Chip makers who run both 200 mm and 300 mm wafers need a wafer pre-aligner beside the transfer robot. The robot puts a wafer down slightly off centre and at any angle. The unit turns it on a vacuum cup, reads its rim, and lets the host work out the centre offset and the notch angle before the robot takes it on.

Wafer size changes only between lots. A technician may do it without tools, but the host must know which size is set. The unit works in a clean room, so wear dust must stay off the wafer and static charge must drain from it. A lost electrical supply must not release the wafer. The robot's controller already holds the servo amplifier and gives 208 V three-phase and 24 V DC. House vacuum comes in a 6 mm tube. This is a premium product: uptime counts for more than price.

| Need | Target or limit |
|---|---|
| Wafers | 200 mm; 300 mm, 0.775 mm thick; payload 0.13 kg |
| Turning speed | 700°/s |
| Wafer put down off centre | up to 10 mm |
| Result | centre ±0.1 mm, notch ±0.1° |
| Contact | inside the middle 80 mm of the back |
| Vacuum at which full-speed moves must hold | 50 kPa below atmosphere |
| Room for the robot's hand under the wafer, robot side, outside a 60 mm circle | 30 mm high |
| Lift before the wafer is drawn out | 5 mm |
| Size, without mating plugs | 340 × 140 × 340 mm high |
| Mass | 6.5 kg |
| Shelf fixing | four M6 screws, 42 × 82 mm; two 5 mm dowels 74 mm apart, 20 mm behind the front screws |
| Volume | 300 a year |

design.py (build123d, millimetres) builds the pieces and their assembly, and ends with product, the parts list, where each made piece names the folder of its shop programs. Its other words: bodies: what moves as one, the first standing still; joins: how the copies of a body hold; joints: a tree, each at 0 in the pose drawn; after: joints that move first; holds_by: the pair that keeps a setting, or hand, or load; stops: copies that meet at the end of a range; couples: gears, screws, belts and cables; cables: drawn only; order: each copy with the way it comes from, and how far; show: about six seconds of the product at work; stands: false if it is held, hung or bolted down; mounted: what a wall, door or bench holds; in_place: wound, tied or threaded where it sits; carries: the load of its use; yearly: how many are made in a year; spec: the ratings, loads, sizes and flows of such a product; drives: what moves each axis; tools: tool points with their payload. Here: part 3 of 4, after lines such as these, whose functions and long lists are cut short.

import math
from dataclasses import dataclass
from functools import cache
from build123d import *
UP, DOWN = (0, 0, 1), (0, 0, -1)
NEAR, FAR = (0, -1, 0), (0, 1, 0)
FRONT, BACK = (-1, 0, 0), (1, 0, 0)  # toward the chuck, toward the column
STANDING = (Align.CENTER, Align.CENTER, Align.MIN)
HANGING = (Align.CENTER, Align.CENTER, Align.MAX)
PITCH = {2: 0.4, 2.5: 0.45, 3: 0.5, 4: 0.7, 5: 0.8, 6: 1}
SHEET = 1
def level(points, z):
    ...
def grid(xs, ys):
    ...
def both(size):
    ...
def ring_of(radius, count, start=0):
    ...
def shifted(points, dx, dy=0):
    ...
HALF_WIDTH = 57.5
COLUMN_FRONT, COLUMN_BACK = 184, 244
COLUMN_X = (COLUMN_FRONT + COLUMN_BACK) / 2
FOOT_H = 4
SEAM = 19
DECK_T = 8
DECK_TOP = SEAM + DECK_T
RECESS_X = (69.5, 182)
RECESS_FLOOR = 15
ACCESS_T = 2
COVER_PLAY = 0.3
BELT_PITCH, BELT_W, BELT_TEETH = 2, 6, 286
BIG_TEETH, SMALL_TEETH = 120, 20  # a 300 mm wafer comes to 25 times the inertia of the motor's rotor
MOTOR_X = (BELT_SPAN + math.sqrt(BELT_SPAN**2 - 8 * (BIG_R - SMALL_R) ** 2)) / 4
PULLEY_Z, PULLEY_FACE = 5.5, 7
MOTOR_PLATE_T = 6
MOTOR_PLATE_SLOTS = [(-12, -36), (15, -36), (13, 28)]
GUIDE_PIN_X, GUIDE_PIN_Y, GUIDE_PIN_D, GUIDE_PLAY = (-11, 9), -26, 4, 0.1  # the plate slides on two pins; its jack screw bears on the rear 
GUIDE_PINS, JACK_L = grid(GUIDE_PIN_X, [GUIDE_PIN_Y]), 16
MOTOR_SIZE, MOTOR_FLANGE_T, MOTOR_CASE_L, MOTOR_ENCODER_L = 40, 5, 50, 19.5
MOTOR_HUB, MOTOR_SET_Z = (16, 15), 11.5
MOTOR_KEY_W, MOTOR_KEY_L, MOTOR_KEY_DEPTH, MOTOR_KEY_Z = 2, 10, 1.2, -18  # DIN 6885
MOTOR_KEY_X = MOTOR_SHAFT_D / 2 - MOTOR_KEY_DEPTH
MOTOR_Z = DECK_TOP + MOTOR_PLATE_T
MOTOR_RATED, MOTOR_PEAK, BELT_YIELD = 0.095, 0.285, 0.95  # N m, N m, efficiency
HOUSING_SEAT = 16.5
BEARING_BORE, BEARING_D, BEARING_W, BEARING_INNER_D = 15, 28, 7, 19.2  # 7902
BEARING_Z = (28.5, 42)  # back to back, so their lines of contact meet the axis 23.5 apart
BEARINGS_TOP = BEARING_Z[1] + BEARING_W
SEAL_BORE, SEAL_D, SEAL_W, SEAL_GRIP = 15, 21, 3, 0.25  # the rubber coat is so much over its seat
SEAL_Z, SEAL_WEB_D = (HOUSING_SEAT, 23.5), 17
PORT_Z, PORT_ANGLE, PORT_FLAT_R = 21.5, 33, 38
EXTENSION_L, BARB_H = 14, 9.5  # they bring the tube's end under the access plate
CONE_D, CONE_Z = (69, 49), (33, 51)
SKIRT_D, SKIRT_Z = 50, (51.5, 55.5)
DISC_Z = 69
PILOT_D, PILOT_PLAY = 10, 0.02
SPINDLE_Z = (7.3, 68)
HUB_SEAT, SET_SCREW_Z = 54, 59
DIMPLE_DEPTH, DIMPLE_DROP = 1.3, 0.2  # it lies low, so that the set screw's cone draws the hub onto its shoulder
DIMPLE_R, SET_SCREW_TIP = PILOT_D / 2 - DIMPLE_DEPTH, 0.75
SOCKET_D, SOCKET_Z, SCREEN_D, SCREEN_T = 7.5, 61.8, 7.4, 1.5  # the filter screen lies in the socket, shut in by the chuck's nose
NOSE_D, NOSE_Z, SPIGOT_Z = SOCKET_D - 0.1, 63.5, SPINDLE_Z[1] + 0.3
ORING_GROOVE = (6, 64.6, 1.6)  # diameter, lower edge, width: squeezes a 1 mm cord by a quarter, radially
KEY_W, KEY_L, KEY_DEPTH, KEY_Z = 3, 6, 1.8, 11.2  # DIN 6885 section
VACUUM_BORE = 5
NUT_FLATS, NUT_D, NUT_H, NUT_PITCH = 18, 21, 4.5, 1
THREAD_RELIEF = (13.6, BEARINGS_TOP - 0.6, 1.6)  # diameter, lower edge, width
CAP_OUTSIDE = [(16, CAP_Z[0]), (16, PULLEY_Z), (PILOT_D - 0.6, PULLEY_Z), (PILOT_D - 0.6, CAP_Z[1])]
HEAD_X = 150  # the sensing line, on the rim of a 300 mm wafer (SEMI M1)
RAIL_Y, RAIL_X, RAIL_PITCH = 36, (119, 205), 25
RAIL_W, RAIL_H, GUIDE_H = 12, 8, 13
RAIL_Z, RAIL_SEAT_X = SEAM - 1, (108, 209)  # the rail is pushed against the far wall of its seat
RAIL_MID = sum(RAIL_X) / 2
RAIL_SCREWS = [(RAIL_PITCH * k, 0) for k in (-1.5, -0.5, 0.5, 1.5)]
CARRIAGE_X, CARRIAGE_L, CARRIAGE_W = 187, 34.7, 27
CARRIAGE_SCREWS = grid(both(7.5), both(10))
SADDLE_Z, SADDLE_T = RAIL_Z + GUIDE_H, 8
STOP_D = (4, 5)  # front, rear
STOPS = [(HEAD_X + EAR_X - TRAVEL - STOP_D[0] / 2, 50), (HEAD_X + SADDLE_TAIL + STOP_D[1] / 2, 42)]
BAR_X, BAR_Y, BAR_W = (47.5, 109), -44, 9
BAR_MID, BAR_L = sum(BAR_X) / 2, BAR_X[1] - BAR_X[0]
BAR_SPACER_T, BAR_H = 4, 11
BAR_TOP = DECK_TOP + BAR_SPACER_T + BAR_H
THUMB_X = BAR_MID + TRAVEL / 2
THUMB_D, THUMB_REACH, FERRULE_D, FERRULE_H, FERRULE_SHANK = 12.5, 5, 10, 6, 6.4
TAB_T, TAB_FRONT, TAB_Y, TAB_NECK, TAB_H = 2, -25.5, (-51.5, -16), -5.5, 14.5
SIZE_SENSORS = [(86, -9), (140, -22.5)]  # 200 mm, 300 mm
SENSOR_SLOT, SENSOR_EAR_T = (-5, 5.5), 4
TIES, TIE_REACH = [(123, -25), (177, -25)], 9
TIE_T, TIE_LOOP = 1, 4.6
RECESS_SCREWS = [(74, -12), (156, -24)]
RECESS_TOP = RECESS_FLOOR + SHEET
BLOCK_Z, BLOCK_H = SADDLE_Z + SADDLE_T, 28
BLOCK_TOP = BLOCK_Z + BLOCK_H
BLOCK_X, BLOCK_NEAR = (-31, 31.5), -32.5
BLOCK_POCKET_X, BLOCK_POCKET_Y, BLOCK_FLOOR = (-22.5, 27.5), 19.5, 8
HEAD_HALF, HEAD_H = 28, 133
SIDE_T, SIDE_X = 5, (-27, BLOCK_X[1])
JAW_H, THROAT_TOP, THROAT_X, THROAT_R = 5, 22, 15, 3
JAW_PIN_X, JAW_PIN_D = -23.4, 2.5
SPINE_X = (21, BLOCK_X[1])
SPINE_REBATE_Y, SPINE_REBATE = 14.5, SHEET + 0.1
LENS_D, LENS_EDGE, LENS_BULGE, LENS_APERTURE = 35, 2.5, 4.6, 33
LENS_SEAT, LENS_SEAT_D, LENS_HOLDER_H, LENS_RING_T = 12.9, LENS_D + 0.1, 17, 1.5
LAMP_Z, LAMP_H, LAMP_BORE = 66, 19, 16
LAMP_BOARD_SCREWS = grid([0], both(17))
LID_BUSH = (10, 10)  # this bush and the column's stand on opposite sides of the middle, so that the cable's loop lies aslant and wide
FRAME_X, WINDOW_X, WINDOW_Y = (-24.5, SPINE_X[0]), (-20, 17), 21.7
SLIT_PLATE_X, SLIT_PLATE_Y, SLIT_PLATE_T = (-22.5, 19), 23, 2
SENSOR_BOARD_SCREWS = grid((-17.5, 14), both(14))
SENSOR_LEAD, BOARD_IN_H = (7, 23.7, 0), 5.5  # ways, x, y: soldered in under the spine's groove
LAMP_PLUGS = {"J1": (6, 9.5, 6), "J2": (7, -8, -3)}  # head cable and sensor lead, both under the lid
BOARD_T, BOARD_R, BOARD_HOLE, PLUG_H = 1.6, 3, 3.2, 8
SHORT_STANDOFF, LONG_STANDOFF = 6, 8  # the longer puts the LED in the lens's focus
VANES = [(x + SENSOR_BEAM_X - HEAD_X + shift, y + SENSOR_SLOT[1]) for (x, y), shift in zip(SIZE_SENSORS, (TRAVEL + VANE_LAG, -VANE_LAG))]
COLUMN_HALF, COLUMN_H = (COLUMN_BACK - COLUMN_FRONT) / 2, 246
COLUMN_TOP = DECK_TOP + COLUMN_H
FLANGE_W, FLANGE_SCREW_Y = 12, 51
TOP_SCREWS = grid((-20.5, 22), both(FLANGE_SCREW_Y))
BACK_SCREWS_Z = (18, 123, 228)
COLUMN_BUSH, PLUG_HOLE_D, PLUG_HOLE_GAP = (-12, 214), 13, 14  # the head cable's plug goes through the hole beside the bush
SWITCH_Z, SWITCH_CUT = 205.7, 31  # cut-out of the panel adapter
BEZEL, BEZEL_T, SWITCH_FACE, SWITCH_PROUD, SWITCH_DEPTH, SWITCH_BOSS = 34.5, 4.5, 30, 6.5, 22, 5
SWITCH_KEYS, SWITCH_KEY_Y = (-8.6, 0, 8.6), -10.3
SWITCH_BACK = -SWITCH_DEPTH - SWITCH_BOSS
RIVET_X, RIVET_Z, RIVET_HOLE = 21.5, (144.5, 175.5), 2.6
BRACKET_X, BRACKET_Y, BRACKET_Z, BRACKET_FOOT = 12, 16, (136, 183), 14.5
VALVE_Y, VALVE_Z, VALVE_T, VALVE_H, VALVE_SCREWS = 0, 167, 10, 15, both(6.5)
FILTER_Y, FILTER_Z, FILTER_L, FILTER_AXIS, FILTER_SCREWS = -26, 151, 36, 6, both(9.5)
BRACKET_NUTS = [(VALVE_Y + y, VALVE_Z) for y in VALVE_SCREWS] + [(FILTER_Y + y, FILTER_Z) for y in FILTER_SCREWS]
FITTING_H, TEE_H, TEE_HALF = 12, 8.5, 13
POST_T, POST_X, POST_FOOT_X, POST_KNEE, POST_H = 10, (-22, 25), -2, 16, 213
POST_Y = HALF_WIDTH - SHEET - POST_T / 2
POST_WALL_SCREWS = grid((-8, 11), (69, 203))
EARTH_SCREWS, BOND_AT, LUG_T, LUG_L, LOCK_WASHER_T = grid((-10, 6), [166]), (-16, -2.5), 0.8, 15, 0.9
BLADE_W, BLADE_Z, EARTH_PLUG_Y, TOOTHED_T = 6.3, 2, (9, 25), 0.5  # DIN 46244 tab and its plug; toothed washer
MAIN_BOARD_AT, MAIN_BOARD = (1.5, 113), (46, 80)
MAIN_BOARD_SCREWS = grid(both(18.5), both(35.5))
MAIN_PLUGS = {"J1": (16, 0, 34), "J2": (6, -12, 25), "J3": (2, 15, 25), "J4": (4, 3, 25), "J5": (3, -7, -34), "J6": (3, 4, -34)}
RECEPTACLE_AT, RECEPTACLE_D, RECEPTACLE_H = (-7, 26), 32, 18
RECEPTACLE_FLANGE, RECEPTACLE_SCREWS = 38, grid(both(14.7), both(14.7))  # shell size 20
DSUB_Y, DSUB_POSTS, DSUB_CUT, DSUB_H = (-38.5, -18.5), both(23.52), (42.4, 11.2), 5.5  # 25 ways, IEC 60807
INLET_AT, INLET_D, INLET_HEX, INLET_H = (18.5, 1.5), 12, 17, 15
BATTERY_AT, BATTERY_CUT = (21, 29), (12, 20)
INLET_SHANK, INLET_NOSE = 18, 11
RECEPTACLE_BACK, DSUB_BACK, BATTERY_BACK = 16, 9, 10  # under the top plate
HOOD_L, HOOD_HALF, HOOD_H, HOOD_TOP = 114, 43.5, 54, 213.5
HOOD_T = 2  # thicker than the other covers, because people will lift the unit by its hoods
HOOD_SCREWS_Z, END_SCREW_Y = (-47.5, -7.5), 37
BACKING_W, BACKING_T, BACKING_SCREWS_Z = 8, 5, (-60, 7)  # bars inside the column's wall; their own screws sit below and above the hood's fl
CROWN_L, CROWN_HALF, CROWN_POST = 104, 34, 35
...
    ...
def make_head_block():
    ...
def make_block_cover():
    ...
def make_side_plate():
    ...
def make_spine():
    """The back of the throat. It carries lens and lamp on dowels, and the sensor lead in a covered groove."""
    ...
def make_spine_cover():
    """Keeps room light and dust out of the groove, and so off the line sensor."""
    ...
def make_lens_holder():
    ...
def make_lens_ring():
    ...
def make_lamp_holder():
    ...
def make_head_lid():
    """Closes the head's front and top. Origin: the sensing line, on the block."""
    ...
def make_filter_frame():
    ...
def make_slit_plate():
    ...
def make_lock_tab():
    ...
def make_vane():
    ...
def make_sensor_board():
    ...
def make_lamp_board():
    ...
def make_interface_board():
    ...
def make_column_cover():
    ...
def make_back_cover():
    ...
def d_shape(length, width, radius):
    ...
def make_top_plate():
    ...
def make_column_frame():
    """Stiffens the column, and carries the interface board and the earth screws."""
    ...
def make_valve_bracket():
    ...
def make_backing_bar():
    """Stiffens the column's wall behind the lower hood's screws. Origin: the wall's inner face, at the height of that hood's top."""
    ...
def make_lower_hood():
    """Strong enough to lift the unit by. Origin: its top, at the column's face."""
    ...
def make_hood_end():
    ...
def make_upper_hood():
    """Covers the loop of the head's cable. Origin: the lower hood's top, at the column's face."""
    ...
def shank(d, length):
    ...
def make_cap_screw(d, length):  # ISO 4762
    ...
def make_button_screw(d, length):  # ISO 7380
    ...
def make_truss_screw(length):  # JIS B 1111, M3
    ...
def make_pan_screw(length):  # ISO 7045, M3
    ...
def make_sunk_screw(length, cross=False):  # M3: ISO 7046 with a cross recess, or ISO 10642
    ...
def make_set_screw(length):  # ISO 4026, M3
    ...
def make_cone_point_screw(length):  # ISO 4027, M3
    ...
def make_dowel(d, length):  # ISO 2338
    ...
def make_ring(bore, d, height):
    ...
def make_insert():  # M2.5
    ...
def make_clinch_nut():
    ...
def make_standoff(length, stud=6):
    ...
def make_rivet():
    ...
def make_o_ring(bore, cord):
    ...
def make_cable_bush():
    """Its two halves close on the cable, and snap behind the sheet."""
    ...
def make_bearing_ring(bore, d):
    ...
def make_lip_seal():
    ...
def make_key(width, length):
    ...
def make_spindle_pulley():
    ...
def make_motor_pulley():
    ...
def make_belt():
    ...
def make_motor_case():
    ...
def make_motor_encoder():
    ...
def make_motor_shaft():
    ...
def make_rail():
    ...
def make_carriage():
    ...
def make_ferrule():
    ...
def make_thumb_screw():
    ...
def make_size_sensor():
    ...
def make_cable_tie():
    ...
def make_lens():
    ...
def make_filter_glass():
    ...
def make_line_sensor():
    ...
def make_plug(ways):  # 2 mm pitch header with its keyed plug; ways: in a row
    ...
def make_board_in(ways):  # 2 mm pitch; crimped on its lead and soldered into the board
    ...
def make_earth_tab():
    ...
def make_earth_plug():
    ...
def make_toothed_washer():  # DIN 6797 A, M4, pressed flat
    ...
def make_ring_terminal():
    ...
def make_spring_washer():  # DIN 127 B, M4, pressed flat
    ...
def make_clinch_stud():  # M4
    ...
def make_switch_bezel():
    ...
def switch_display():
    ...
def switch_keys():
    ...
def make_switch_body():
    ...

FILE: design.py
def make_switch_display():
    with BuildPart() as display:
        slab(switch_display(), 0, 0.5)
    return display.part


def make_switch_keypad():
    with BuildPart() as keypad:
        slab(switch_keys(), -1, 1)
        fillet(keypad.edges().group_by(Axis.Z)[-1], 0.5)
        block(both(SWITCH_KEYS[2]), (SWITCH_KEY_Y - 1, SWITCH_KEY_Y + 1), (-1, -0.5))
    return keypad.part


def make_tube_fitting():
    with BuildPart() as fitting:
        shank(5, 4)
        slab(hexagon(8), 0, 5)
        spin([(7.8, 5), (7.8, FITTING_H - 2), (5.5, FITTING_H - 2), (5.5, FITTING_H - 1), (7.5, FITTING_H - 1), (7.5, FITTING_H)])
        rod(2.5, -4, 2, Mode.SUBTRACT)
        rod(4.1, 2, FITTING_H, Mode.SUBTRACT)
    return fitting.part


def make_extension():
    with BuildPart() as extension:
        shank(5, 4)
        rod(7, 0, EXTENSION_L - 6)
        slab(hexagon(7), EXTENSION_L - 6, EXTENSION_L)
        rod(5, EXTENSION_L - 5, EXTENSION_L, Mode.SUBTRACT)
        rod(2.5, -4, EXTENSION_L, Mode.SUBTRACT)
    return extension.part


def make_hose_barb():
    with BuildPart() as barb:
        shank(5, 4)
        slab(hexagon(7), 0, 3)
        spin([(2.8, 3), (2.8, 6.5), (3.4, 6.5), (2.6, BARB_H)])
        rod(1.8, -4, BARB_H, Mode.SUBTRACT)
    return barb.part


def make_tee():
    with BuildPart() as tee:
        shank(5, 4)
        slab(hexagon(8), 0, TEE_H - 4)
        rod(6, 0, TEE_H)
        with Locations(mouth((0, 0, TEE_H), BACK)):
            Cylinder(3.9, 2 * TEE_HALF)
            Cylinder(1.25, 2 * TEE_HALF, mode=Mode.SUBTRACT)
        for side, out in ((-1, FRONT), (1, BACK)):
            pierce([(side * TEE_HALF, 0, TEE_H)], out, 4.1, 9)
        rod(2, -4, TEE_H, Mode.SUBTRACT)
    return tee.part


def make_valve():
    """Its mounting face lies on x = 0; the supply port is on top, the work port below, the exhaust at the end."""
    with BuildPart() as valve:
        block((0, VALVE_T), both(10), both(VALVE_H / 2))
        slab(panel((10, 36), both(VALVE_H / 2 - 0.5), 1), 0.3, VALVE_T - 0.3, plane=Plane.YZ)
        pierce([(VALVE_T, y, 0) for y in VALVE_SCREWS], BACK, 3.2, VALVE_T)
        for side, out in ((-1, DOWN), (1, UP)):
            pierce([(VALVE_T / 2, 0, side * VALVE_H / 2)], out, 5, 5)
        pierce([(VALVE_T / 2, 0, VALVE_H / 2)], UP, 1.5, VALVE_H)
        pierce([(VALVE_T / 2, -10, 4.5)], NEAR, 2, 4)
    return valve.part


def make_vacuum_filter():
    half = FILTER_L / 2
    with BuildPart() as body:
        slab(panel(both(13), both(4), 2), 0, 3, plane=Plane.YZ)
        with Locations((FILTER_AXIS, 0, 0)):
            for d, reach in ((11, half - 8), (8.5, half)):
                Cylinder(d / 2, 2 * reach)
            Cylinder(2.05, FILTER_L, mode=Mode.SUBTRACT)
        pierce([(3, y, 0) for y in FILTER_SCREWS], BACK, 3.2, 3)
    return body.part


def make_inlet():
    with BuildPart() as inlet:
        slab(hexagon(INLET_HEX), 0, INLET_H)
        with BuildPart(mode=Mode.INTERSECT):
            spin([(INLET_HEX, 0), (20, 0.8), (20, INLET_H - 0.8), (INLET_HEX, INLET_H)])
        spin([(INLET_D - 1, -INLET_SHANK), (INLET_D, 0.5 - INLET_SHANK), (INLET_D, 0)])
        spin([(14, INLET_H), (14, INLET_H + 4), (INLET_D, INLET_H + 4), (INLET_D, INLET_H + INLET_NOSE), (6, INLET_H + INLET_NOSE), (5, INLET_H + INLET_NOSE + 4)])
        for k in range(3):
            groove(13, INLET_H + 0.5 + 1.2 * k, 0.5, 14)
        rod(3, 0, 2 * INLET_H, Mode.SUBTRACT)
        rod(4.1, -INLET_SHANK, 0, Mode.SUBTRACT)
    return inlet.part


def make_inlet_cap():
    with BuildPart() as cap:
        spin([(14.5, 0), (15.5, 1.5), (15.5, 11), (13, 13)])
        rod(INLET_D, 0, 11.5, Mode.SUBTRACT)
    return cap.part


def make_nut(d, flats, height):
    with BuildPart() as nut:
        slab(hexagon(flats), 0, height)
        rod(d, 0, height, Mode.SUBTRACT)
    return nut.part


def make_receptacle():
    top, pitch = SHEET + RECEPTACLE_H, 25.4 / 18
    crests = [(d, 2 + pitch * (k + f)) for k in range(11) for d, f in ((RECEPTACLE_D - 1.4, 0), (RECEPTACLE_D, 0.5))]
    with BuildPart() as socket:
        spin([(RECEPTACLE_D, 0), (RECEPTACLE_D, SHEET), *crests, (RECEPTACLE_D - 1.4, 2 + 11 * pitch), (RECEPTACLE_D - 1.4, top)])
        slab(panel(both(RECEPTACLE_FLANGE / 2), both(RECEPTACLE_FLANGE / 2), 4), -3, 0)
        rod(26, -RECEPTACLE_BACK, -3)
        rod(RECEPTACLE_D - 4.5, 5, top, Mode.SUBTRACT)
        block(both(1), (12.5, 14), (5, top))  # key
        with Locations(*level(ring_of(7, 4, 45), 5)):
            Cylinder(1.2, 8, align=STANDING)
        pierce(level(RECEPTACLE_SCREWS, 0), UP, 3, 3)
    return socket.part


def make_dsub(male):
    contacts = [(2.77 * (k - 6), -1.42) for k in range(13)] + [(2.77 * (k - 5.5), 1.42) for k in range(12)]
    length, width, top = *((41, 9.2) if male else (39.4, 8)), SHEET + DSUB_H
    with BuildPart() as dsub:
        slab(panel(both(26.5), both(6.25), 1), -1, 0)
        slab(d_shape(41, 10.4, 2.5), -DSUB_BACK, -1)
        slab(d_shape(length, width, 2.5), 0, top)
        with Locations(*level(grid(DSUB_POSTS, [0]), -1)):
            Cylinder(2.6, 3, align=HANGING)
        pierce(level(grid(DSUB_POSTS, [0]), 0), UP, 3, 4)
        if male:
            slab(d_shape(length - 1, width - 0.9, 2.1), 1, top, Mode.SUBTRACT)
            with Locations(*level(contacts, 1)):
                Cylinder(0.5, top - 1.5, align=STANDING)
        else:
            pierce(level(contacts, top), UP, 1.1, 5)
    return dsub.part


def make_jack_post():
    with BuildPart() as post:
        shank(3, 5)
        slab(hexagon(4.75), 0, DSUB_H)
        rod(2.8, 1.5, DSUB_H, Mode.SUBTRACT)
    return post.part

def make_battery_socket():
    """A latching panel connector for the encoder's battery; its ribs guide and hold the plug."""
    w, l = (size / 2 - 0.1 for size in BATTERY_CUT)
    rib = outline([(-w - 2, 0), (0, 0), (0, 18), (-w, 18), (-w - 0.6, 17), (-w + 1, 14.6), (-w - 2, 12.5)])
    with BuildPart() as socket:
        block(both(w), both(l), (-BATTERY_BACK, 0))
        block((-1, w + 1), both(l + 1), (0, 18.6))
        for y in (-l + 1, 0, l - 1):
            slab(rib, y - 1, y + 1, plane=ACROSS)
        block((0.5, w - 0.5), both(l - 1), (5, 18.6), Mode.SUBTRACT)
        for side in both(1):  # barbs behind the plate
            slab(outline([(side * l, -SHEET), (side * (l + 0.6), -SHEET), (side * l, -5)]), -2, 2, plane=Plane.YZ)
    return socket.part


# ================================================================ places
def on(place, holes, lift=0):
    """Where the screws of a hole pattern bear: lift over the mouths, or on the counterbores' floors."""
    return [place * mouth(spot, holes.out) * Pos(0, 0, lift - holes.bore[1]) for spot in holes.spots]


def at(place, spots, out):
    return [place * mouth(spot, out) for spot in spots]


HERE = Location()
UPRIGHT = Rot(90, 0, 0)  # stands a flat piece up, its top toward the near side
ENDWISE = Location(Plane.YZ)  # stands a flat piece up, its top toward the column
DECK = Pos(0, 0, SEAM)
HOUSING = Pos(0, 0, HOUSING_SEAT)
HUB = Pos(0, 0, SKIRT_Z[0])
SPINDLE = Pos(0, 0, SPINDLE_Z[0]) * Rot(0, 0, 90)
MOTOR = Pos(MOTOR_X, 0, MOTOR_Z)
BAR = Pos(BAR_MID, BAR_Y, DECK_TOP + BAR_SPACER_T)
RAIL = Pos(RAIL_MID, RAIL_Y, RAIL_Z)
CHUCK = Pos(0, 0, NOSE_Z)
PORT = Rot(0, 0, PORT_ANGLE) * Pos(PORT_FLAT_R, 0, PORT_Z) * ENDWISE
SADDLE = Pos(HEAD_X, 0, SADDLE_Z)
BLOCK = Pos(HEAD_X, 0, BLOCK_Z)
HEAD = Pos(HEAD_X, 0, BLOCK_TOP)
LENS_HOLDER = HEAD * Pos(0, 0, THROAT_TOP)
LAMP_HOLDER = HEAD * Pos(0, 0, LAMP_Z)
SENSOR_BOARD = BLOCK * Pos(0, 0, BLOCK_FLOOR + SHORT_STANDOFF)
LAMP_BOARD = LAMP_HOLDER * Pos(0, 0, LAMP_H + LONG_STANDOFF)
COLUMN = Pos(COLUMN_X, 0, DECK_TOP)
POST = COLUMN * Pos(0, POST_Y + POST_T / 2, 0) * UPRIGHT
INTERFACE_BOARD = POST * Pos(*MAIN_BOARD_AT, POST_T + SHORT_STANDOFF)
SWITCH = COLUMN * Pos(0, -HALF_WIDTH, SWITCH_Z) * UPRIGHT
VALVE = COLUMN * Pos(BRACKET_X + SHEET, VALVE_Y, VALVE_Z)
FILTER = COLUMN * Pos(BRACKET_X + SHEET, FILTER_Y, FILTER_Z)
TOP = Pos(COLUMN_X, 0, COLUMN_TOP)
HOOD = Pos(COLUMN_FRONT, 0, HOOD_TOP)
BUSHES = [HEAD * Pos(*LID_BUSH, HEAD_H), COLUMN * Pos(-COLUMN_HALF, *COLUMN_BUSH) * Rot(0, 0, 180) * ENDWISE]
BOND = TOP * Pos(*BOND_AT) * Rot(0, 0, 90) * Rot(180, 0, 0)
EARTHS = [*on(POST, POST_HOLES["earth"]), BOND]
THUMB = (THUMB_X, BAR_Y, BAR_TOP + TAB_T + FERRULE_H)
HOOD_SCREWS = grid(both(FLANGE_SCREW_Y - 1), HOOD_SCREWS_Z)
BACKING_SCREWS = grid(both(FLANGE_SCREW_Y - 1), BACKING_SCREWS_Z)
END_SCREWS = grid(both(END_SCREW_Y), HOOD_SCREWS_Z)
BACK_SCREWS = grid(both(FLANGE_SCREW_Y), BACK_SCREWS_Z)
SIDE_SCREWS = {size: [place for side, out in SIDES for place in at(HEAD, [(x, side * (HEAD_HALF + SIDE_T), z) for x, z, _ in SIDE_HOLES[name].spots], out)]
               for size, name in ((3, "small screws"), (4, "lamp screws"))}


def on_board(board, x, y, turn=0):
    return board * Pos(x, y, BOARD_T) * Rot(0, 0, turn)


if __name__ == "__main__":
    truss5, truss6, clinch_nut, washer3 = make_truss_screw(5), make_truss_screw(6), make_clinch_nut(), make_ring(3.2, 7, 0.5)
    inner_ring, outer_ring = make_bearing_ring(BEARING_BORE, BEARING_INNER_D), make_bearing_ring(BEARING_INNER_D + 0.1, BEARING_D)
    lip_seal, side_plate, vane, cable_bush, backing_bar = make_lip_seal(), make_side_plate(), make_vane(), make_cable_bush(), make_backing_bar()
    earth_tab, earth_plug, spring_washer, toothed_washer, insert = make_earth_tab(), make_earth_plug(), make_spring_washer(), make_toothed_washer(), make_insert()
    size_sensor, cable_tie, rivet, fitting, jack_post = make_size_sensor(), make_cable_tie(), make_rivet(), make_tube_fitting(), make_jack_post()
    assembly = Compound(children=[
        HERE * make_base(),  # Base-1
        DECK * make_deck(),  # Deck-1
        *[p * make_dowel(4, 12) for p in on(HERE, BASE_HOLES["deck dowels"], -7)],  # Deck dowel
        *[p * make_button_screw(3, 20) for p in on(HERE, BASE_HOLES["deck screws"])],  # Deck screw
        *[p * toothed_washer for p in at(HERE, level(DECK_TOP_SCREWS, DECK_TOP), UP) + on(HERE, BASE_HOLES["frame screws"])],  # Bonding washer
        *[p * make_cap_screw(4, 16) for p in at(HERE, level(DECK_TOP_SCREWS, DECK_TOP + TOOTHED_T), UP)],  # Deck top screw
        Pos(0, 0, FOOT_H - SHEET) * make_bottom_cover(),  # Bottom cover-1
        *[p * truss6 for p in on(HERE, BASE_HOLES["bottom cover"], SHEET)],  # Bottom screw
        Pos(*ACCESS_MID, DECK_TOP - ACCESS_T) * make_access_plate(),  # Access plate-1
        *[p * make_sunk_screw(6, True) for p in on(DECK, DECK_HOLES["access plate"], ACCESS_T - 0.05)],  # Access screw
        Pos(RECESS_X[0] + COVER_PLAY, 0, RECESS_FLOOR) * make_recess_cover(),  # Recess cover-1
        *[p * make_cap_screw(3, 6) for p in at(HERE, level(RECESS_SCREWS, RECESS_TOP), UP)],  # Recess screw
        *[Pos(x, y, RECESS_TOP) * size_sensor for x, y in SIZE_SENSORS],  # Size sensor
        *[p * make_cap_screw(3, 10) for p in at(HERE, level(SIZE_SENSORS, RECESS_TOP + SENSOR_EAR_T), UP)],  # Size sensor screw
        *[Pos(x, y, RECESS_TOP) * cable_tie for x, y in TIES],  # Cable tie
        *[p * make_pan_screw(6) for p in at(HERE, level(TIES, RECESS_TOP + TIE_T), UP)],  # Tie screw
        Pos(BAR_MID, BAR_Y, DECK_TOP) * make_bar_spacer(),  # Bar spacer-1
        BAR * make_lock_bar(),  # Lock bar-1
        *[p * make_cap_screw(3, 18) for p in on(BAR, BAR_HOLES["screws"])],  # Bar screw
        Pos(*STOPS[0], SEAM) * make_dowel(STOP_D[0], 12),  # Front stop pin-1
        Pos(*STOPS[1], SEAM) * make_dowel(STOP_D[1], 16),  # Rear stop pin-1
        RAIL * make_rail(),  # Rail-1
        *[p * make_cap_screw(3, 8) for p in at(RAIL, level(RAIL_SCREWS, RAIL_H - 4.5), UP)],  # Rail screw
        Pos(CARRIAGE_X, RAIL_Y, RAIL_Z) * make_carriage(),  # Carriage-1
        HOUSING * make_bearing_housing(),  # Bearing housing-1
        *[p * make_dowel(3, 6) for p in on(HOUSING, HOUSING_HOLES["dowel"], -4)],  # Housing dowel
        *[p * make_sunk_screw(8) for p in on(HERE, BASE_HOLES["housing screws"], -0.04)],  # Housing screw
        PORT * make_extension(),  # Port extension-1
        PORT * Pos(0, 0, EXTENSION_L) * make_hose_barb(),  # Hose barb-1
        mouth((0, 0, SEAL_Z[0] + SEAL_W), DOWN) * lip_seal,  # Lip seal-1
        Pos(0, 0, SEAL_Z[1]) * lip_seal,  # Lip seal-2
        *[Pos(0, 0, z) * inner_ring for z in BEARING_Z],  # Bearing inner ring
        *[Pos(0, 0, z) * outer_ring for z in BEARING_Z],  # Bearing outer ring
        Pos(0, 0, BEARING_Z[0] + BEARING_W) * make_bearing_spacer(),  # Bearing spacer-1
        Pos(0, 0, BEARING_Z[0] + BEARING_W) * make_outer_spacer(),  # Outer spacer-1
        Pos(0, 0, BEARINGS_TOP) * make_lock_nut(),  # Lock nut-1
        Pos(0, 0, CONE_Z[0]) * make_cone(),  # Cone-1
        *[p * make_cap_screw(2.5, 10) for p in on(Pos(0, 0, CONE_Z[0]), CONE_HOLES["screws"])],  # Cone screw
        SPINDLE * make_spindle(),  # Spindle-1
        SPINDLE * Pos(PILOT_D / 2 - KEY_DEPTH, 0, KEY_Z - SPINDLE_Z[0]) * make_key(KEY_W, KEY_L),  # Key-1
        Pos(0, 0, PULLEY_Z) * make_spindle_pulley(),  # Spindle pulley-1
        Pos(0, 0, CAP_OUTSIDE[0][1]) * make_pulley_cap(),  # Pulley cap-1
        mouth((0, 0, CAP_OUTSIDE[0][1] + 0.04), DOWN) * make_sunk_screw(8),  # Cap screw-1
        Pos(0, 0, SOCKET_Z) * make_ring(VACUUM_BORE, SCREEN_D, SCREEN_T),  # Filter screen-1
        Pos(0, 0, ORING_GROOVE[1] + ORING_GROOVE[2] / 2) * make_o_ring(ORING_GROOVE[0], 1),  # O-ring-1
        HUB * make_hub(),  # Hub-1
        mouth((0, DIMPLE_R + DIMPLE_DROP + SET_SCREW_TIP / 2 + 8, SET_SCREW_Z), FAR) * make_cone_point_screw(8),  # Hub set screw-1
        CHUCK * make_chuck(),  # Chuck-1
        *[p * insert for p in on(CHUCK, CHUCK_HOLES["inserts"])],  # Chuck insert
        *[p * make_button_screw(2.5, 8) for p in at(HERE, level(CHUCK_SCREWS, DISC_Z), DOWN)],  # Chuck screw
        Pos(0, 0, PULLEY_Z + (PULLEY_FACE - BELT_W) / 2) * make_belt(),  # Belt-1
        Pos(MOTOR_X, 0, DECK_TOP) * make_motor_plate(),  # Motor plate-1
        *[p * make_dowel(GUIDE_PIN_D, DECK_T + MOTOR_PLATE_T) for p in on(DECK, DECK_HOLES["guide pins"], -DECK_T)],  # Guide pin
        MOTOR * mouth((GUIDE_PIN_X[1] + GUIDE_PIN_D / 2 + JACK_L, GUIDE_PIN_Y, -MOTOR_PLATE_T / 2), BACK) * make_set_screw(JACK_L),  # Jack screw-1
        *[MOTOR * Pos(x, y) * make_ring(4.3, 9, 0.8) for x, y in MOTOR_PLATE_SLOTS],  # Motor plate washer
        *[MOTOR * Pos(x, y, 0.8) * spring_washer for x, y in MOTOR_PLATE_SLOTS],  # Motor lock washer
        *[p * make_cap_screw(4, 14) for p in at(MOTOR, level(MOTOR_PLATE_SLOTS, 0.8 + LOCK_WASHER_T), UP)],  # Motor plate screw
        MOTOR * make_motor_case(),  # Motor-1
        MOTOR * Pos(0, 0, MOTOR_CASE_L) * make_motor_encoder(),  # Motor encoder-1
        MOTOR * make_motor_shaft(),  # Motor shaft-1
        *[p * make_cap_screw(4, 10) for p in at(MOTOR, level(MOTOR_SCREWS, MOTOR_FLANGE_T), UP)],  # Motor screw
        Pos(MOTOR_X, 0, PULLEY_Z) * make_motor_pulley(),  # Motor pulley-1
        MOTOR * Pos(MOTOR_KEY_X, 0, MOTOR_KEY_Z) * make_key(MOTOR_KEY_W, MOTOR_KEY_L),  # Motor key-1
        mouth((MOTOR_X + MOTOR_KEY_X + MOTOR_KEY_W + 4, 0, PULLEY_Z + MOTOR_SET_Z), BACK) * make_set_screw(4),  # Pulley set screw-1
        SADDLE * make_saddle(),  # Saddle-1
        *[p * make_cap_screw(3, 6) for p in on(SADDLE, SADDLE_HOLES["carriage"])],  # Saddle screw
        *[p * make_dowel(3, 10) for p in on(SADDLE, SADDLE_HOLES["dowels"], -5)],  # Saddle dowel
        BLOCK * make_head_block(),  # Head block-1
        *[p * make_cap_screw(4, 30) for p in on(BLOCK, BLOCK_HOLES["saddle"])],  # Block screw
        BLOCK * Pos(0, BLOCK_NEAR, 0) * UPRIGHT * make_block_cover(),  # Block cover-1
        *[p * truss5 for p in on(BLOCK, BLOCK_HOLES["cover"], SHEET)],  # Block cover screw
        *[BLOCK * Pos(x, y) * vane for x, y in VANES],  # Vane
        *[p * make_cap_screw(3, 5) for p in on(BLOCK, BLOCK_HOLES["vanes"], SHEET)],  # Vane screw
        Pos(HEAD_X + BLOCK_X[0], 0, BAR_TOP) * make_lock_tab(),  # Lock tab-1
        *[p * washer3 for p in on(BLOCK, BLOCK_HOLES["tab"], TAB_T)],  # Tab washer
        *[p * make_cap_screw(3, 6) for p in on(BLOCK, BLOCK_HOLES["tab"], TAB_T + 0.5)],  # Tab screw
        Pos(THUMB_X, BAR_Y, BAR_TOP + TAB_T) * make_ferrule(),  # Thumb screw ferrule-1
        Pos(*THUMB) * make_thumb_screw(),  # Thumb screw-1
        *[p * make_standoff(SHORT_STANDOFF) for p in on(BLOCK, BLOCK_HOLES["board"])],  # Sensor standoff
        SENSOR_BOARD * make_sensor_board(),  # Sensor board-1
        *[p * make_pan_screw(6) for p in at(SENSOR_BOARD, level(SENSOR_BOARD_SCREWS, BOARD_T), UP)],  # Sensor board screw
        on_board(SENSOR_BOARD, 0, 0) * make_line_sensor(),  # Line sensor-1
        HEAD * make_slit_plate(),  # Slit plate-1
        HEAD * Pos(sum(WINDOW_X) / 2, 0, SLIT_PLATE_T) * make_filter_glass(),  # Filter glass-1
        HEAD * make_filter_frame(),  # Filter frame-1
        *[p * make_cap_screw(2, 6) for p in on(HEAD, FILTER_FRAME_HOLES["screws"])],  # Filter frame screw
        HEAD * make_spine(),  # Spine-1
        *[p * make_dowel(3, 10) for p in on(HEAD, SPINE_HOLES["dowels"], -5)],  # Holder dowel
        HEAD * Pos(SPINE_X[0] + SPINE_REBATE - SHEET, 0, 0) * ENDWISE * make_spine_cover(),  # Spine cover-1
        *[p * make_pan_screw(6) for p in on(HEAD, SPINE_HOLES["cover"], SHEET)],  # Spine cover screw
        *[p * make_cap_screw(4, 30) for p in on(BLOCK, BLOCK_HOLES["spine"])],  # Spine screw
        *[p * make_dowel(JAW_PIN_D, 8) for p in on(BLOCK, BLOCK_HOLES["jaw pins"], -3.5)],  # Jaw pin
        *[HEAD * Pos(0, y, 0) * UPRIGHT * side_plate for y in (-HEAD_HALF, HEAD_HALF + SIDE_T)],  # Side plate
        *[p * make_cap_screw(3, 10) for p in SIDE_SCREWS[3]],  # Side screw
        LENS_HOLDER * make_lens_holder(),  # Lens holder-1
        *[p * make_cap_screw(3, 12) for p in on(HEAD, SPINE_HOLES["holders"])[:2]],  # Lens holder screw
        LENS_HOLDER * mouth((0, 0, LENS_SEAT), DOWN) * make_lens(),  # Lens-1
        LENS_HOLDER * Pos(0, 0, (LENS_SEAT + LENS_EDGE + LENS_HOLDER_H) / 2) * make_o_ring(31, 2),  # Lens cushion-1
        LENS_HOLDER * Pos(0, 0, LENS_HOLDER_H) * make_lens_ring(),  # Lens ring-1
        *[p * make_cap_screw(3, 6) for p in on(LENS_HOLDER, LENS_HOLDER_HOLES["ring"], LENS_RING_T)],  # Lens ring screw
        LAMP_HOLDER * make_lamp_holder(),  # Lamp holder-1
        *[p * make_cap_screw(3, 12) for p in on(HEAD, SPINE_HOLES["holders"])[2:]],  # Lamp back screw
        *[p * make_cap_screw(4, 12) for p in SIDE_SCREWS[4]],  # Lamp holder screw
        *[p * make_standoff(LONG_STANDOFF) for p in on(LAMP_HOLDER, LAMP_HOLDER_HOLES["board"])],  # Lamp standoff
        LAMP_BOARD * make_lamp_board(),  # Lamp board-1
        *[p * make_pan_screw(6) for p in at(LAMP_BOARD, level(LAMP_BOARD_SCREWS, BOARD_T), UP)],  # Lamp board screw
        HEAD * make_head_lid(),  # Head lid-1
        *[p * truss6 for p in on(LENS_HOLDER, LENS_HOLDER_HOLES["lid"], SHEET) + on(LAMP_HOLDER, LAMP_HOLDER_HOLES["lid"], SHEET)],  # Lid front screw
        *[p * truss6 for p in on(HEAD, SPINE_HOLES["lid"], SHEET)],  # Lid top screw
        *[p * cable_bush for p in BUSHES],  # Cable bush
        POST * make_column_frame(),  # Column frame-1
        *[p * make_cap_screw(4, 25) for p in on(HERE, BASE_HOLES["frame screws"], TOOTHED_T)],  # Frame screw
        *[p * truss6 for p in at(POST, level(POST_WALL_SCREWS, -SHEET), DOWN)],  # Frame wall screw
        *[p * earth_tab for p in EARTHS[:2]],  # Earth tab
        *[p * earth_plug for p in EARTHS[:2]],  # Earth plug
        BOND * make_ring_terminal(),  # Earth lug-1
        *[p * Pos(0, 0, LUG_T) * spring_washer for p in EARTHS],  # Earth washer
        *[p * make_cap_screw(4, 8) for p in on(POST, POST_HOLES["earth"], LUG_T + LOCK_WASHER_T)],  # Earth screw
        *[p * make_standoff(SHORT_STANDOFF) for p in on(POST, POST_HOLES["board"])],  # Interface standoff
        INTERFACE_BOARD * make_interface_board(),  # Interface board-1
        *[p * make_cap_screw(3, 6) for p in at(INTERFACE_BOARD, level(MAIN_BOARD_SCREWS, BOARD_T), UP)],  # Interface board screw
        on_board(INTERFACE_BOARD, *MAIN_PLUGS["J1"][1:]) * make_plug(8),  # Host plug-1
        on_board(INTERFACE_BOARD, *MAIN_PLUGS["J2"][1:]) * make_plug(6),  # Head plug-1
        on_board(LAMP_BOARD, *LAMP_PLUGS["J1"][1:], 90) * make_plug(6),  # Head plug-2
        on_board(INTERFACE_BOARD, *MAIN_PLUGS["J3"][1:]) * make_plug(2),  # Valve plug-1
        on_board(INTERFACE_BOARD, *MAIN_PLUGS["J4"][1:]) * make_plug(4),  # Switch plug-1
        *[on_board(INTERFACE_BOARD, *MAIN_PLUGS[j][1:]) * make_plug(3) for j in ("J5", "J6")],  # Size sensor plug
        on_board(SENSOR_BOARD, *SENSOR_LEAD[1:], 90) * make_board_in(7),  # Sensor lead end-1
        on_board(LAMP_BOARD, *LAMP_PLUGS["J2"][1:], 90) * make_plug(7),  # Sensor plug-1
        COLUMN * make_column_cover(),  # Column cover-1
        *[p * truss5 for name in DECK_HOLES if "column" in name for p in on(DECK, DECK_HOLES[name], SHEET)],  # Column foot screw
        *[p * clinch_nut for p in at(COLUMN, level(TOP_SCREWS, COLUMN_H - SHEET), DOWN)],  # Top nut
        *[p * clinch_nut for p in at(COLUMN, [(COLUMN_HALF - SHEET, y, z) for y, z in BACK_SCREWS], FRONT)],  # Back nut
        *[HOOD * Pos(SHEET, y, 0) * backing_bar for y in both(FLANGE_SCREW_Y - 1)],  # Backing bar
        *[p * truss6 for p in at(HOOD, [(0, y, z) for y, z in BACKING_SCREWS], FRONT)],  # Backing screw
        COLUMN * Pos(0, 0, BRACKET_Z[0]) * make_valve_bracket(),  # Valve bracket-1
        *[p * rivet for p in at(COLUMN, [(RIVET_X, -HALF_WIDTH, z) for z in RIVET_Z], NEAR)],  # Rivet
        *[p * clinch_nut for p in at(COLUMN, [(BRACKET_X, y, z) for y, z in BRACKET_NUTS], FRONT)],  # Bracket nut
        VALVE * make_valve(),  # Valve-1
        *[p * make_cap_screw(3, 14) for p in at(VALVE, [(VALVE_T, y, 0) for y in VALVE_SCREWS], BACK)],  # Valve screw
        *[VALVE * mouth((VALVE_T / 2, 0, side * VALVE_H / 2), out) * fitting for side, out in ((1, UP), (-1, DOWN))],  # Tube fitting
        FILTER * make_vacuum_filter(),  # Vacuum filter-1
        *[p * make_cap_screw(3, 6) for p in at(FILTER, [(3, y, 0) for y in FILTER_SCREWS], BACK)],  # Filter screw
        SWITCH * make_switch_bezel(),  # Switch bezel-1
        SWITCH * make_switch_body(),  # Vacuum switch-1
        SWITCH * Pos(0, 0, SWITCH_PROUD - 0.7) * make_switch_display(),  # Switch display-1
        SWITCH * Pos(0, 0, SWITCH_PROUD) * make_switch_keypad(),  # Switch keypad-1
        SWITCH * Pos(0, 0, SWITCH_BACK) * Rot(180, 0, 0) * make_tee(),  # Tee-1
        TOP * make_top_plate(),  # Top plate-1
        *[p * truss5 for p in at(TOP, level(TOP_SCREWS, SHEET), UP)],  # Top screw
        BOND * Pos(0, 0, -SHEET) * make_clinch_stud(),  # Earth stud-1
        BOND * Pos(0, 0, LUG_T + LOCK_WASHER_T) * make_nut(4, 7, 3.2),  # Earth nut-1
        TOP * Pos(*RECEPTACLE_AT) * make_receptacle(),  # Power receptacle-1
        *[p * make_pan_screw(5) for p in at(TOP, level(shifted(RECEPTACLE_SCREWS, *RECEPTACLE_AT), SHEET), UP)],  # Receptacle screw
        TOP * Pos(0, DSUB_Y[0]) * make_dsub(True),  # Signal connector-1
        TOP * Pos(0, DSUB_Y[1]) * make_dsub(False),  # Encoder connector-1
        *[TOP * Pos(x, y, SHEET) * jack_post for x, y in grid(DSUB_POSTS, DSUB_Y)],  # Jack post
        TOP * Pos(*BATTERY_AT, SHEET) * make_battery_socket(),  # Battery socket-1
        TOP * Pos(*INLET_AT, SHEET) * make_inlet(),  # Vacuum inlet-1
        TOP * Pos(*INLET_AT, -6) * make_nut(INLET_D, 18, 6),  # Inlet nut-1
        TOP * Pos(*INLET_AT, SHEET + INLET_H + 4) * make_inlet_cap(),  # Inlet cap-1
        COLUMN * Pos(COLUMN_HALF, 0, 0) * ENDWISE * make_back_cover(),  # Back cover-1
        *[p * truss5 for p in at(COLUMN, [(COLUMN_HALF + SHEET, y, z) for y, z in BACK_SCREWS], BACK)],  # Back screw
        HOOD * make_lower_hood(),  # Lower hood-1
        *[p * make_truss_screw(8) for p in at(HOOD, [(-HOOD_T, y, z) for y, z in HOOD_SCREWS], FRONT)],  # Hood screw
        *[p * clinch_nut for p in at(HOOD, [(HOOD_T - HOOD_L, y, z) for y, z in END_SCREWS], BACK)],  # Hood end nut
        HOOD * Pos(-HOOD_L - SHEET, 0, 0) * ENDWISE * make_hood_end(),  # Hood end-1

        *[p * truss5 for p in at(HOOD, [(-HOOD_L - SHEET, y, z) for y, z in END_SCREWS], FRONT)],  # Hood end screw
        *[HOOD * Pos(x, y) * make_standoff(CROWN_POST, 0) for x, y in CROWN_SCREWS],  # Hood post
        *[p * truss6 for p in at(HOOD, level(CROWN_SCREWS, -HOOD_T), DOWN)],  # Hood post screw
        HOOD * make_upper_hood(),  # Upper hood-1
        *[p * truss6 for p in at(HOOD, level(CROWN_SCREWS, CROWN_POST + HOOD_T), UP)],  # Upper hood screw
    ])

# ================================================================ product
def made(name, material, finish, **more):
    return {name: {"folder": name.lower().replace(" ", "_"), "material": material, "finish": finish, **more}}


def standard(size, *names, finish="stainless steel"):
    return {name: {"bought": size, "finish": finish} for name in names}


def unit(sold_as, material, finish, grams, *names, **more):
    return {name: {"bought": sold_as, "material": material, "finish": finish, "grams": grams, **more} for name in names}


def thread(male, d, start, end, pitch=None):
    return {"male": male, "d": d, "pitch": pitch or PITCH[d], "from": list(start), "to": list(end)}


def stud(d, length, start=0, pitch=None):
    return thread(True, d, (0, 0, -start), (0, 0, -length), pitch)


def tapped(d, spots, out, depth):
    return [thread(False, d, spot, Vector(spot) - Vector(out) * depth) for spot in spots]


def copies(name, count=1, first=1):
    return [f"{name}-{k}" for k in range(first, first + count)]


def put(names, way=UP, travel=30, **more):
    return {"put": [names] if isinstance(names, str) else names, "from": list(way), "travel": travel, **more}


def start(name):
    return {"put": [name]}


def group(name, *steps):
    return {"group": name, "steps": list(steps)}


def cable(d, finish, *points):
    return {"d": d, "finish": finish, "through": [[body, list(point), list(way)] for body, point, way in points]}


ALLOY, SHEET_ALLOY, STAINLESS, TURNED = "aluminium 6061-T6", "aluminium 5052-H32", "stainless steel 304", "stainless steel 303"
STEEL, HARDENING, ACETAL = "steel C45", "stainless steel 420", "acetal (POM)"
SATIN, MIRROR = "satin aluminium", "polished stainless steel"
MOTOR_NAME = "AC servo motor 200 V 30 W, 0.095 N m, 3000 rpm, 40 mm flange, 16 bit absolute encoder"
GUIDE_NAME = "profile rail and carriage miniature 12, standard, 86 long, 2.84 kN"
SWITCH_NAME = "digital vacuum switch 24 V, PNP output, 0 to -101 kPa, with panel adapter"
BEARING_NAME = "angular contact ball bearing 7902, 15 x 28 x 7, 25 deg, matched pair, 100 N preload, conductive cleanroom grease"
THUMB_NAME = "captive panel screw M4, knurled and slotted, spring-retracted, with press-in ferrule"
SWITCH_PARTS = ["Switch bezel-1", "Vacuum switch-1", "Switch display-1", "Switch keypad-1"]
INTERFACE_PLUGS = ["Host plug-1", "Head plug-1", "Valve plug-1", "Switch plug-1", *copies("Size sensor plug", 2)]
SENSOR_PARTS, LAMP_PARTS = ["Line sensor-1", "Sensor lead end-1"], ["Head plug-2", "Sensor plug-1"]
TUBE, LEAD = "blue plastic", "black rubber"
F, H = "frame", "head"


def spot(place, x=0, y=0, z=0):
    return tuple((place * Pos(x, y, z)).position)


def plug_top(board, ways, x, y):
    return spot(board, x, y, BOARD_T + PLUG_H)


def main_plug(name, dx=0):
    return (F, plug_top(INTERFACE_BOARD * Pos(dx, 0), *MAIN_PLUGS[name]), FAR)


def at_chuck(torque):
    return round(torque * BIG_TEETH / SMALL_TEETH * BELT_YIELD, 2)


def earth_plug_end(k):
    return (F, spot(EARTHS[k], 0, EARTH_PLUG_Y[1], BLADE_Z + LUG_T / 2), DOWN)


def size_sensor_lead(k, dy, dz, *first):
    """From a size sensor through the rear tie and up the column's front wall; dy and dz: its place in the bundle."""
    (x, y), tie = SIZE_SENSORS[k], (TIES[1][0] - TIE_REACH, TIES[1][1] + dy, RECESS_TOP + TIE_LOOP + dz)
    return cable(2.2, LEAD, (F, (x + 9, y + 0.5, RECESS_TOP + 2 + max(dz, 0)), BACK), *first, (F, tie, BACK), (F, (179 - dy / 2, -18 + dy, 24 + dz), (1, 1, 0.5)),
                 (F, (189 - dz, -11 + 2 * dy, 42), UP), (F, (189.5 - dz, -5 + 2 * dy, 88), UP), (F, (199, 15 - 2 * dy, 110 + dz), (1, 1, 0)), main_plug(f"J{5 + k}"))


product = {
    "name": "Wafer pre-aligner",
    "yearly": 300,
    "pieces": {
        **made("Base", ALLOY, SATIN),
        **made("Deck", ALLOY, SATIN),
        **made("Bottom cover", STAINLESS, "stainless steel"),
        **made("Access plate", SHEET_ALLOY, SATIN),
        **made("Recess cover", STAINLESS, MIRROR),
        **made("Lock bar", ALLOY, SATIN),
        **made("Bar spacer", SHEET_ALLOY, "aluminium"),
        **made("Motor plate", ALLOY, SATIN),
        **made("Bearing housing", STEEL, "blackened steel"),
        **made("Cone", TURNED, "stainless steel"),
        **made("Spindle", HARDENING, "stainless steel", threads=[thread(True, BEARING_BORE, (0, 0, HUB_SEAT - SPINDLE_Z[0]), (0, 0, sum(THREAD_RELIEF[1:]) - SPINDLE_Z[0]), NUT_PITCH)]),
        **made("Bearing spacer", TURNED, "stainless steel"),
        **made("Outer spacer", TURNED, "stainless steel"),
        **made("Lock nut", STEEL, "blackened steel", threads=[thread(False, BEARING_BORE, (0, 0, 0), (0, 0, NUT_H), NUT_PITCH)]),
        **made("Pulley cap", TURNED, "stainless steel"),
        **made("Hub", ALLOY, SATIN),
        **made("Chuck", ACETAL, "black plastic"),
        **made("Saddle", ALLOY, SATIN),
        **made("Head block", ALLOY, SATIN),
        **made("Block cover", STAINLESS, "stainless steel"),
        **made("Side plate", ALLOY, SATIN),
        **made("Spine", ALLOY, SATIN),
        **made("Spine cover", SHEET_ALLOY, "black anodised aluminium"),
        **made("Lens holder", ALLOY, "black anodised aluminium"),
        **made("Lens ring", STAINLESS, "stainless steel"),
        **made("Lamp holder", ALLOY, "black anodised aluminium"),
        **made("Head lid", SHEET_ALLOY, SATIN),
        **made("Filter frame", ALLOY, SATIN),
        **made("Slit plate", SHEET_ALLOY, "black anodised aluminium"),
        **made("Lock tab", STAINLESS, "stainless steel"),
        **made("Vane", STAINLESS, "stainless steel"),
        **made("Column cover", STAINLESS, MIRROR),
        **made("Back cover", STAINLESS, MIRROR),
        **made("Top plate", STAINLESS, MIRROR),
        **made("Column frame", ALLOY, "aluminium"),
        **made("Valve bracket", STAINLESS, "stainless steel"),
        **made("Backing bar", TURNED, "stainless steel"),
        **made("Lower hood", STAINLESS, MIRROR),
        **made("Hood end", STAINLESS, MIRROR),
        **made("Upper hood", STAINLESS, MIRROR),
        **made("Sensor board", "FR4", "green plastic"),
        **made("Lamp board", "FR4", "green plastic"),
        **made("Interface board", "FR4", "green plastic"),
        **unit(MOTOR_NAME, "aluminium", "aluminium", 250, "Motor"),
        **unit(MOTOR_NAME, "PBT", "black plastic", 35, "Motor encoder"),
        **unit(MOTOR_NAME, "steel", "ground steel", 16, "Motor shaft"),
        **unit("timing pulley GT2, 120 teeth, 6 mm belt, two flanges, bore 10, keyway", ALLOY, "aluminium", 88, "Spindle pulley"),
        **unit("timing pulley GT2, 20 teeth, 6 mm belt, two flanges, bore 6, keyway", ALLOY, "aluminium", 6, "Motor pulley",
               threads=tapped(3, [(MOTOR_HUB[0] / 2, 0, MOTOR_SET_Z)], BACK, 4)),
        **unit("timing belt round-tooth 2 mm, 6 wide, endless, 572 long, 286 teeth", "rubber", "black rubber", 4, "Belt", flexible=True),
        **unit(BEARING_NAME, "bearing steel", "ground steel", 5, "Bearing inner ring"),
        **unit(BEARING_NAME, "bearing steel", "ground steel", 11, "Bearing outer ring"),
        **unit("rotary shaft seal 15 x 21 x 3 for vacuum, FKM case, dry-running lip of carbon-filled PTFE, 5 bar", "rubber FKM", "black rubber", 1, "Lip seal"),
        **unit("rimmed filter screen 7.4 x 1.5, stainless mesh 10 um", "stainless steel", "stainless steel", 0.3, "Filter screen"),  # its mesh is left open
        **unit("parallel key DIN6885 A 3 x 3 x 6", "steel C45", "bright steel", 0.4, "Key"),
        **unit("parallel key DIN6885 A 2 x 2 x 10", "steel C45", "bright steel", 0.3, "Motor key"),
        **standard("ORING 6x1", "O-ring", finish="black rubber"),
        **standard("ORING 31x2", "Lens cushion", finish="black rubber"),
        **unit(GUIDE_NAME, "bearing steel", "ground steel", 56, "Rail"),
        **unit(GUIDE_NAME, "bearing steel", "ground steel", 34, "Carriage", threads=tapped(3, level(CARRIAGE_SCREWS, GUIDE_H), UP, 3.5)),
        **unit(THUMB_NAME, "stainless steel", "stainless steel", 3, "Thumb screw ferrule"),
        **unit(THUMB_NAME, "stainless steel", "stainless steel", 6, "Thumb screw", threads=[stud(4, FERRULE_H + TAB_T + THUMB_REACH, FERRULE_H)]),
        **unit("slotted photo sensor 24 V, 5 mm slot, with lead", "PBT", "black plastic", 3, "Size sensor"),
        **unit("cable tie 3.6 x 100, screw eye M3, nylon", "nylon", "white plastic", 0.5, "Cable tie"),
        **unit("singlet lens 35 mm, plano-convex, f 60 mm, glass", "glass", "clear glass", 11, "Lens"),
        **unit("red filter glass 36 x 42 x 1.5", "glass", "#30060e plastic", 5.7, "Filter glass"),
        **unit("CCD line sensor 5 V, 2048 pixels of 14 um, DIP-22", "ceramic", "dark grey plastic", 4, "Line sensor"),
        **unit("header and keyed plug, 2 mm pitch, 2 x 8 ways", "PA66", "white plastic", 1.6, "Host plug"),
        **unit("header and keyed plug, 2 mm pitch, 7 ways", "PA66", "white plastic", 0.9, "Sensor plug"),
        **unit("board-in crimp connector, 2 mm pitch, 7 ways", "PA66", "white plastic", 0.4, "Sensor lead end"),
        **unit("header and keyed plug, 2 mm pitch, 6 ways", "PA66", "white plastic", 0.8, "Head plug"),
        **unit("header and keyed plug, 2 mm pitch, 4 ways", "PA66", "white plastic", 0.6, "Switch plug"),
        **unit("header and keyed plug, 2 mm pitch, 3 ways", "PA66", "white plastic", 0.4, "Size sensor plug"),
        **unit("header and keyed plug, 2 mm pitch, 2 ways", "PA66", "white plastic", 0.3, "Valve plug"),
        **unit("ring terminal M4, for the earth wire", "copper", "tin", 1, "Earth lug"),
        **unit("screw-on earth tab 6.3 x 0.8, M4, cranked", "brass", "tin", 1, "Earth tab"),
        **unit("locking push-on terminal clip 6.3 x 0.8, sleeved, for the earth wire", "brass", "green plastic", 1, "Earth plug"),
        **unit("toothed lock washer M4, DIN 6797 A, 4.3 x 8 x 0.5", "stainless steel", "stainless steel", 0.1, "Bonding washer"),
        **unit("spring lock washer M4, DIN 127 B, 4.1 x 7.6 x 0.9", "zinc steel", "zinc steel", 0.2, "Earth washer", "Motor lock washer"),
        **unit("strain relief bushing, hole 8 x 7.3, round cord 3.8", "PA6", "black plastic", 0.6, "Cable bush"),
        **unit(SWITCH_NAME, "PBT", "#d5d3cc plastic", 4, "Switch bezel"),
        **unit(SWITCH_NAME, "PBT", "#dcdcda plastic", 38, "Vacuum switch", threads=tapped(5, [(0, 0, SWITCH_BACK)], DOWN, 6)),
        **unit(SWITCH_NAME, "glass", "black plastic", 0.4, "Switch display"),
        **unit(SWITCH_NAME, "silicone", "grey plastic", 0.2, "Switch keypad"),
        **unit("solenoid valve 3/2 for vacuum, normally open, M5, 24 V DC 1 W", "aluminium", "light grey plastic", 24, "Valve",
               threads=[*tapped(5, [(VALVE_T / 2, 0, VALVE_H / 2)], UP, 5), *tapped(5, [(VALVE_T / 2, 0, -VALVE_H / 2)], DOWN, 5)]),
        **unit("in-line vacuum filter 5 um, push-in ends for 4 mm tube", "PC", "white plastic", 7, "Vacuum filter"),
        **unit("miniature push-in fitting M5, 4 mm tube", "brass", "nickel", 3, "Tube fitting", threads=[stud(5, 4)]),
        **unit("push-in branch tee M5, 4 mm tube", "brass", "nickel", 5, "Tee", threads=[stud(5, 4)]),
        **unit("hose barb M5, 4 mm tube", "brass", "nickel", 2, "Hose barb", threads=[stud(5, 4)]),
        **unit("extension fitting M5, male-female, 14 long", "brass", "nickel", 3.5, "Port extension", threads=[stud(5, 4), *tapped(5, [(0, 0, EXTENSION_L)], UP, 5)]),
        **unit("bulkhead union M12x1, 6 mm tube outside, 4 mm push-in inside", "stainless steel", "stainless steel", 45, "Vacuum inlet",
               threads=[stud(INLET_D, INLET_SHANK, 0, 1), thread(True, INLET_D, (0, 0, INLET_H + 4), (0, 0, INLET_H + INLET_NOSE), 1)]),
        **unit("screw-on dust cap M12x1", "PP", "#e6dcd4 plastic", 1, "Inlet cap", threads=[thread(False, INLET_D, (0, 0, 0), (0, 0, 9), 1)]),
        **standard("ISO4035 M12x1", "Inlet nut"),
        **unit("circular panel receptacle, shell size 20, 4 pins, 250 V 13 A", "aluminium", "#1e2220 paint", 36, "Power receptacle", threads=tapped(3, level(RECEPTACLE_SCREWS, 0), UP, 3)),
        **unit("D-sub panel connector, 25 pins, with M3 inserts", "steel", "zinc steel", 12, "Signal connector", threads=tapped(3, level(grid(DSUB_POSTS, [0]), 0), UP, 4)),
        **unit("D-sub panel connector, 25 sockets, with M3 inserts", "steel", "zinc steel", 13, "Encoder connector", threads=tapped(3, level(grid(DSUB_POSTS, [0]), 0), UP, 4)),
        **unit("D-sub jack post M3 x 5", "brass", "nickel", 0.8, "Jack post", threads=[stud(3, 5)]),
        **unit("snap-in panel connector with latch, 4 ways", "PA66", "black plastic", 5, "Battery socket"),
        **unit("circuit board pillar M3, 6 high, male-female, nickel-plated", "brass", "nickel", 1.3, "Sensor standoff", "Interface standoff",
               threads=[stud(3, 6), *tapped(3, [(0, 0, SHORT_STANDOFF)], UP, 5)]),
        **unit("circuit board pillar M3, 8 high, male-female, nickel-plated", "brass", "nickel", 1.7, "Lamp standoff", threads=[stud(3, 6), *tapped(3, [(0, 0, LONG_STANDOFF)], UP, 7)]),
        **unit("threaded pillar M3, 35 high, female-female, nickel-plated", "brass", "nickel", 7, "Hood post", threads=[*tapped(3, [(0, 0, CROWN_POST)], UP, 7), *tapped(3, [(0, 0, 0)], DOWN, 7)]),
        **unit("truss head screw M3x6, cross recess, JIS B 1111", "stainless steel", "stainless steel", 0.6, "Bottom screw", "Lid front screw", "Lid top screw", "Frame wall screw",
               "Hood post screw", "Upper hood screw", "Backing screw", threads=[stud(3, 6)]),
        **unit("truss head screw M3x5, cross recess, JIS B 1111", "stainless steel", "stainless steel", 0.6, "Block cover screw", "Column foot screw", "Back screw", "Top screw",
               "Hood end screw", threads=[stud(3, 5)]),
        **unit("truss head screw M3x8, cross recess, JIS B 1111", "stainless steel", "stainless steel", 0.7, "Hood screw", threads=[stud(3, 8)]),
        **unit("countersunk screw M3x6, cross recess, ISO 7046", "stainless steel", "stainless steel", 0.4, "Access screw", threads=[stud(3, 6, 1.3)]),
        **standard("ISO4762 M2x6", "Filter frame screw"),
        **standard("ISO4762 M2.5x10", "Cone screw"),
        **standard("ISO4762 M3x5", "Vane screw"),
        **standard("ISO4762 M3x6", "Recess screw", "Saddle screw", "Tab screw", "Lens ring screw", "Filter screw", "Interface board screw"),
        **standard("ISO4762 M3x8", "Rail screw"),
        **standard("ISO4762 M3x10", "Size sensor screw", "Side screw"),
        **standard("ISO4762 M3x12", "Lens holder screw", "Lamp back screw"),
        **standard("ISO4762 M3x14", "Valve screw"),
        **standard("ISO4762 M3x18", "Bar screw"),
        **standard("ISO4762 M4x8", "Earth screw"),
        **standard("ISO4762 M4x10", "Motor screw"),
        **standard("ISO4762 M4x12", "Lamp holder screw"),
        **standard("ISO4762 M4x14", "Motor plate screw"),
        **standard("ISO4762 M4x16", "Deck top screw"),
        **standard("ISO4762 M4x25", "Frame screw"),
        **standard("ISO4762 M4x30", "Block screw", "Spine screw"),
        **standard("ISO7380 M2.5x8", "Chuck screw"),
        **standard("ISO7380 M3x20", "Deck screw"),
        **standard("ISO7045 M3x5", "Receptacle screw"),
        **standard("ISO7045 M3x6", "Tie screw", "Sensor board screw", "Lamp board screw", "Spine cover screw"),
        **standard("ISO10642 M3x8", "Housing screw", "Cap screw"),
        **standard("ISO4026 M3x4", "Pulley set screw"),
        **standard("ISO4026 M3x16", "Jack screw"),
        **unit("set screw M3x8, cone point, ISO 4027", "stainless steel", "stainless steel", 0.3, "Hub set screw", threads=[stud(3, 7)]),
        **standard("INSERT M2.5x5", "Chuck insert", finish="brass"),
        **standard("ISO7089 M3", "Tab washer"),
        **standard("ISO7089 M4", "Motor plate washer"),
        **standard("ISO2338 2.5x8", "Jaw pin"),
        **standard("ISO2338 3x6", "Housing dowel"),
        **standard("ISO2338 3x10", "Saddle dowel", "Holder dowel"),
        **standard("ISO2338 4x12", "Deck dowel", "Front stop pin"),
        **standard("ISO2338 4x14", "Guide pin"),
        **standard("ISO2338 5x16", "Rear stop pin"),
        **standard("ISO4032 M4", "Earth nut"),
        # Clinch nuts, stud and ferrule are the hardened kind, for stainless sheet.
        **standard("STUD M4x8", "Earth stud"),
        **standard("CLINCH M3", "Top nut", "Back nut", "Bracket nut", "Hood end nut"),
        **standard("RIVET 2.5x2", "Rivet"),
    },
    "bodies": {
        "frame": ["Base-1"],
        "chuck": ["Spindle-1", *copies("Bearing inner ring", 2), "Bearing spacer-1", "Lock nut-1", "Key-1", "Spindle pulley-1", "Pulley cap-1", "Cap screw-1", "O-ring-1",
                  "Filter screen-1", "Hub-1", "Hub set screw-1", "Chuck-1", *copies("Chuck insert", 4), *copies("Chuck screw", 4)],
        "rotor": ["Motor shaft-1", "Motor key-1", "Motor pulley-1", "Pulley set screw-1"],
        "head": ["Carriage-1", "Saddle-1", *copies("Saddle screw", 4), *copies("Saddle dowel", 2), "Head block-1", *copies("Block screw", 3), "Block cover-1", *copies("Block cover screw", 2),
                 *copies("Vane", 2), *copies("Vane screw", 4), "Lock tab-1", *copies("Tab washer", 2), *copies("Tab screw", 2), "Thumb screw ferrule-1", *copies("Sensor standoff", 4),
                 "Sensor board-1", *copies("Sensor board screw", 4), *SENSOR_PARTS, "Slit plate-1", "Filter glass-1", "Filter frame-1", *copies("Filter frame screw", 4), "Spine-1",
                 *copies("Spine screw", 2), *copies("Jaw pin", 2), *copies("Side plate", 2), *copies("Side screw", 6), "Lens holder-1", *copies("Lens holder screw", 2), "Lens-1",
                 "Lens cushion-1", "Lens ring-1", *copies("Lens ring screw", 4), "Lamp holder-1", *copies("Lamp holder screw", 4), *copies("Lamp standoff", 2), "Lamp board-1",
                 *copies("Lamp board screw", 2), *LAMP_PARTS, "Head lid-1", *copies("Lid front screw", 4), *copies("Lid top screw", 2), "Cable bush-1",
                 *copies("Holder dowel", 4), *copies("Lamp back screw", 2), "Spine cover-1", *copies("Spine cover screw", 2)],
        "thumb screw": ["Thumb screw-1"],
    },
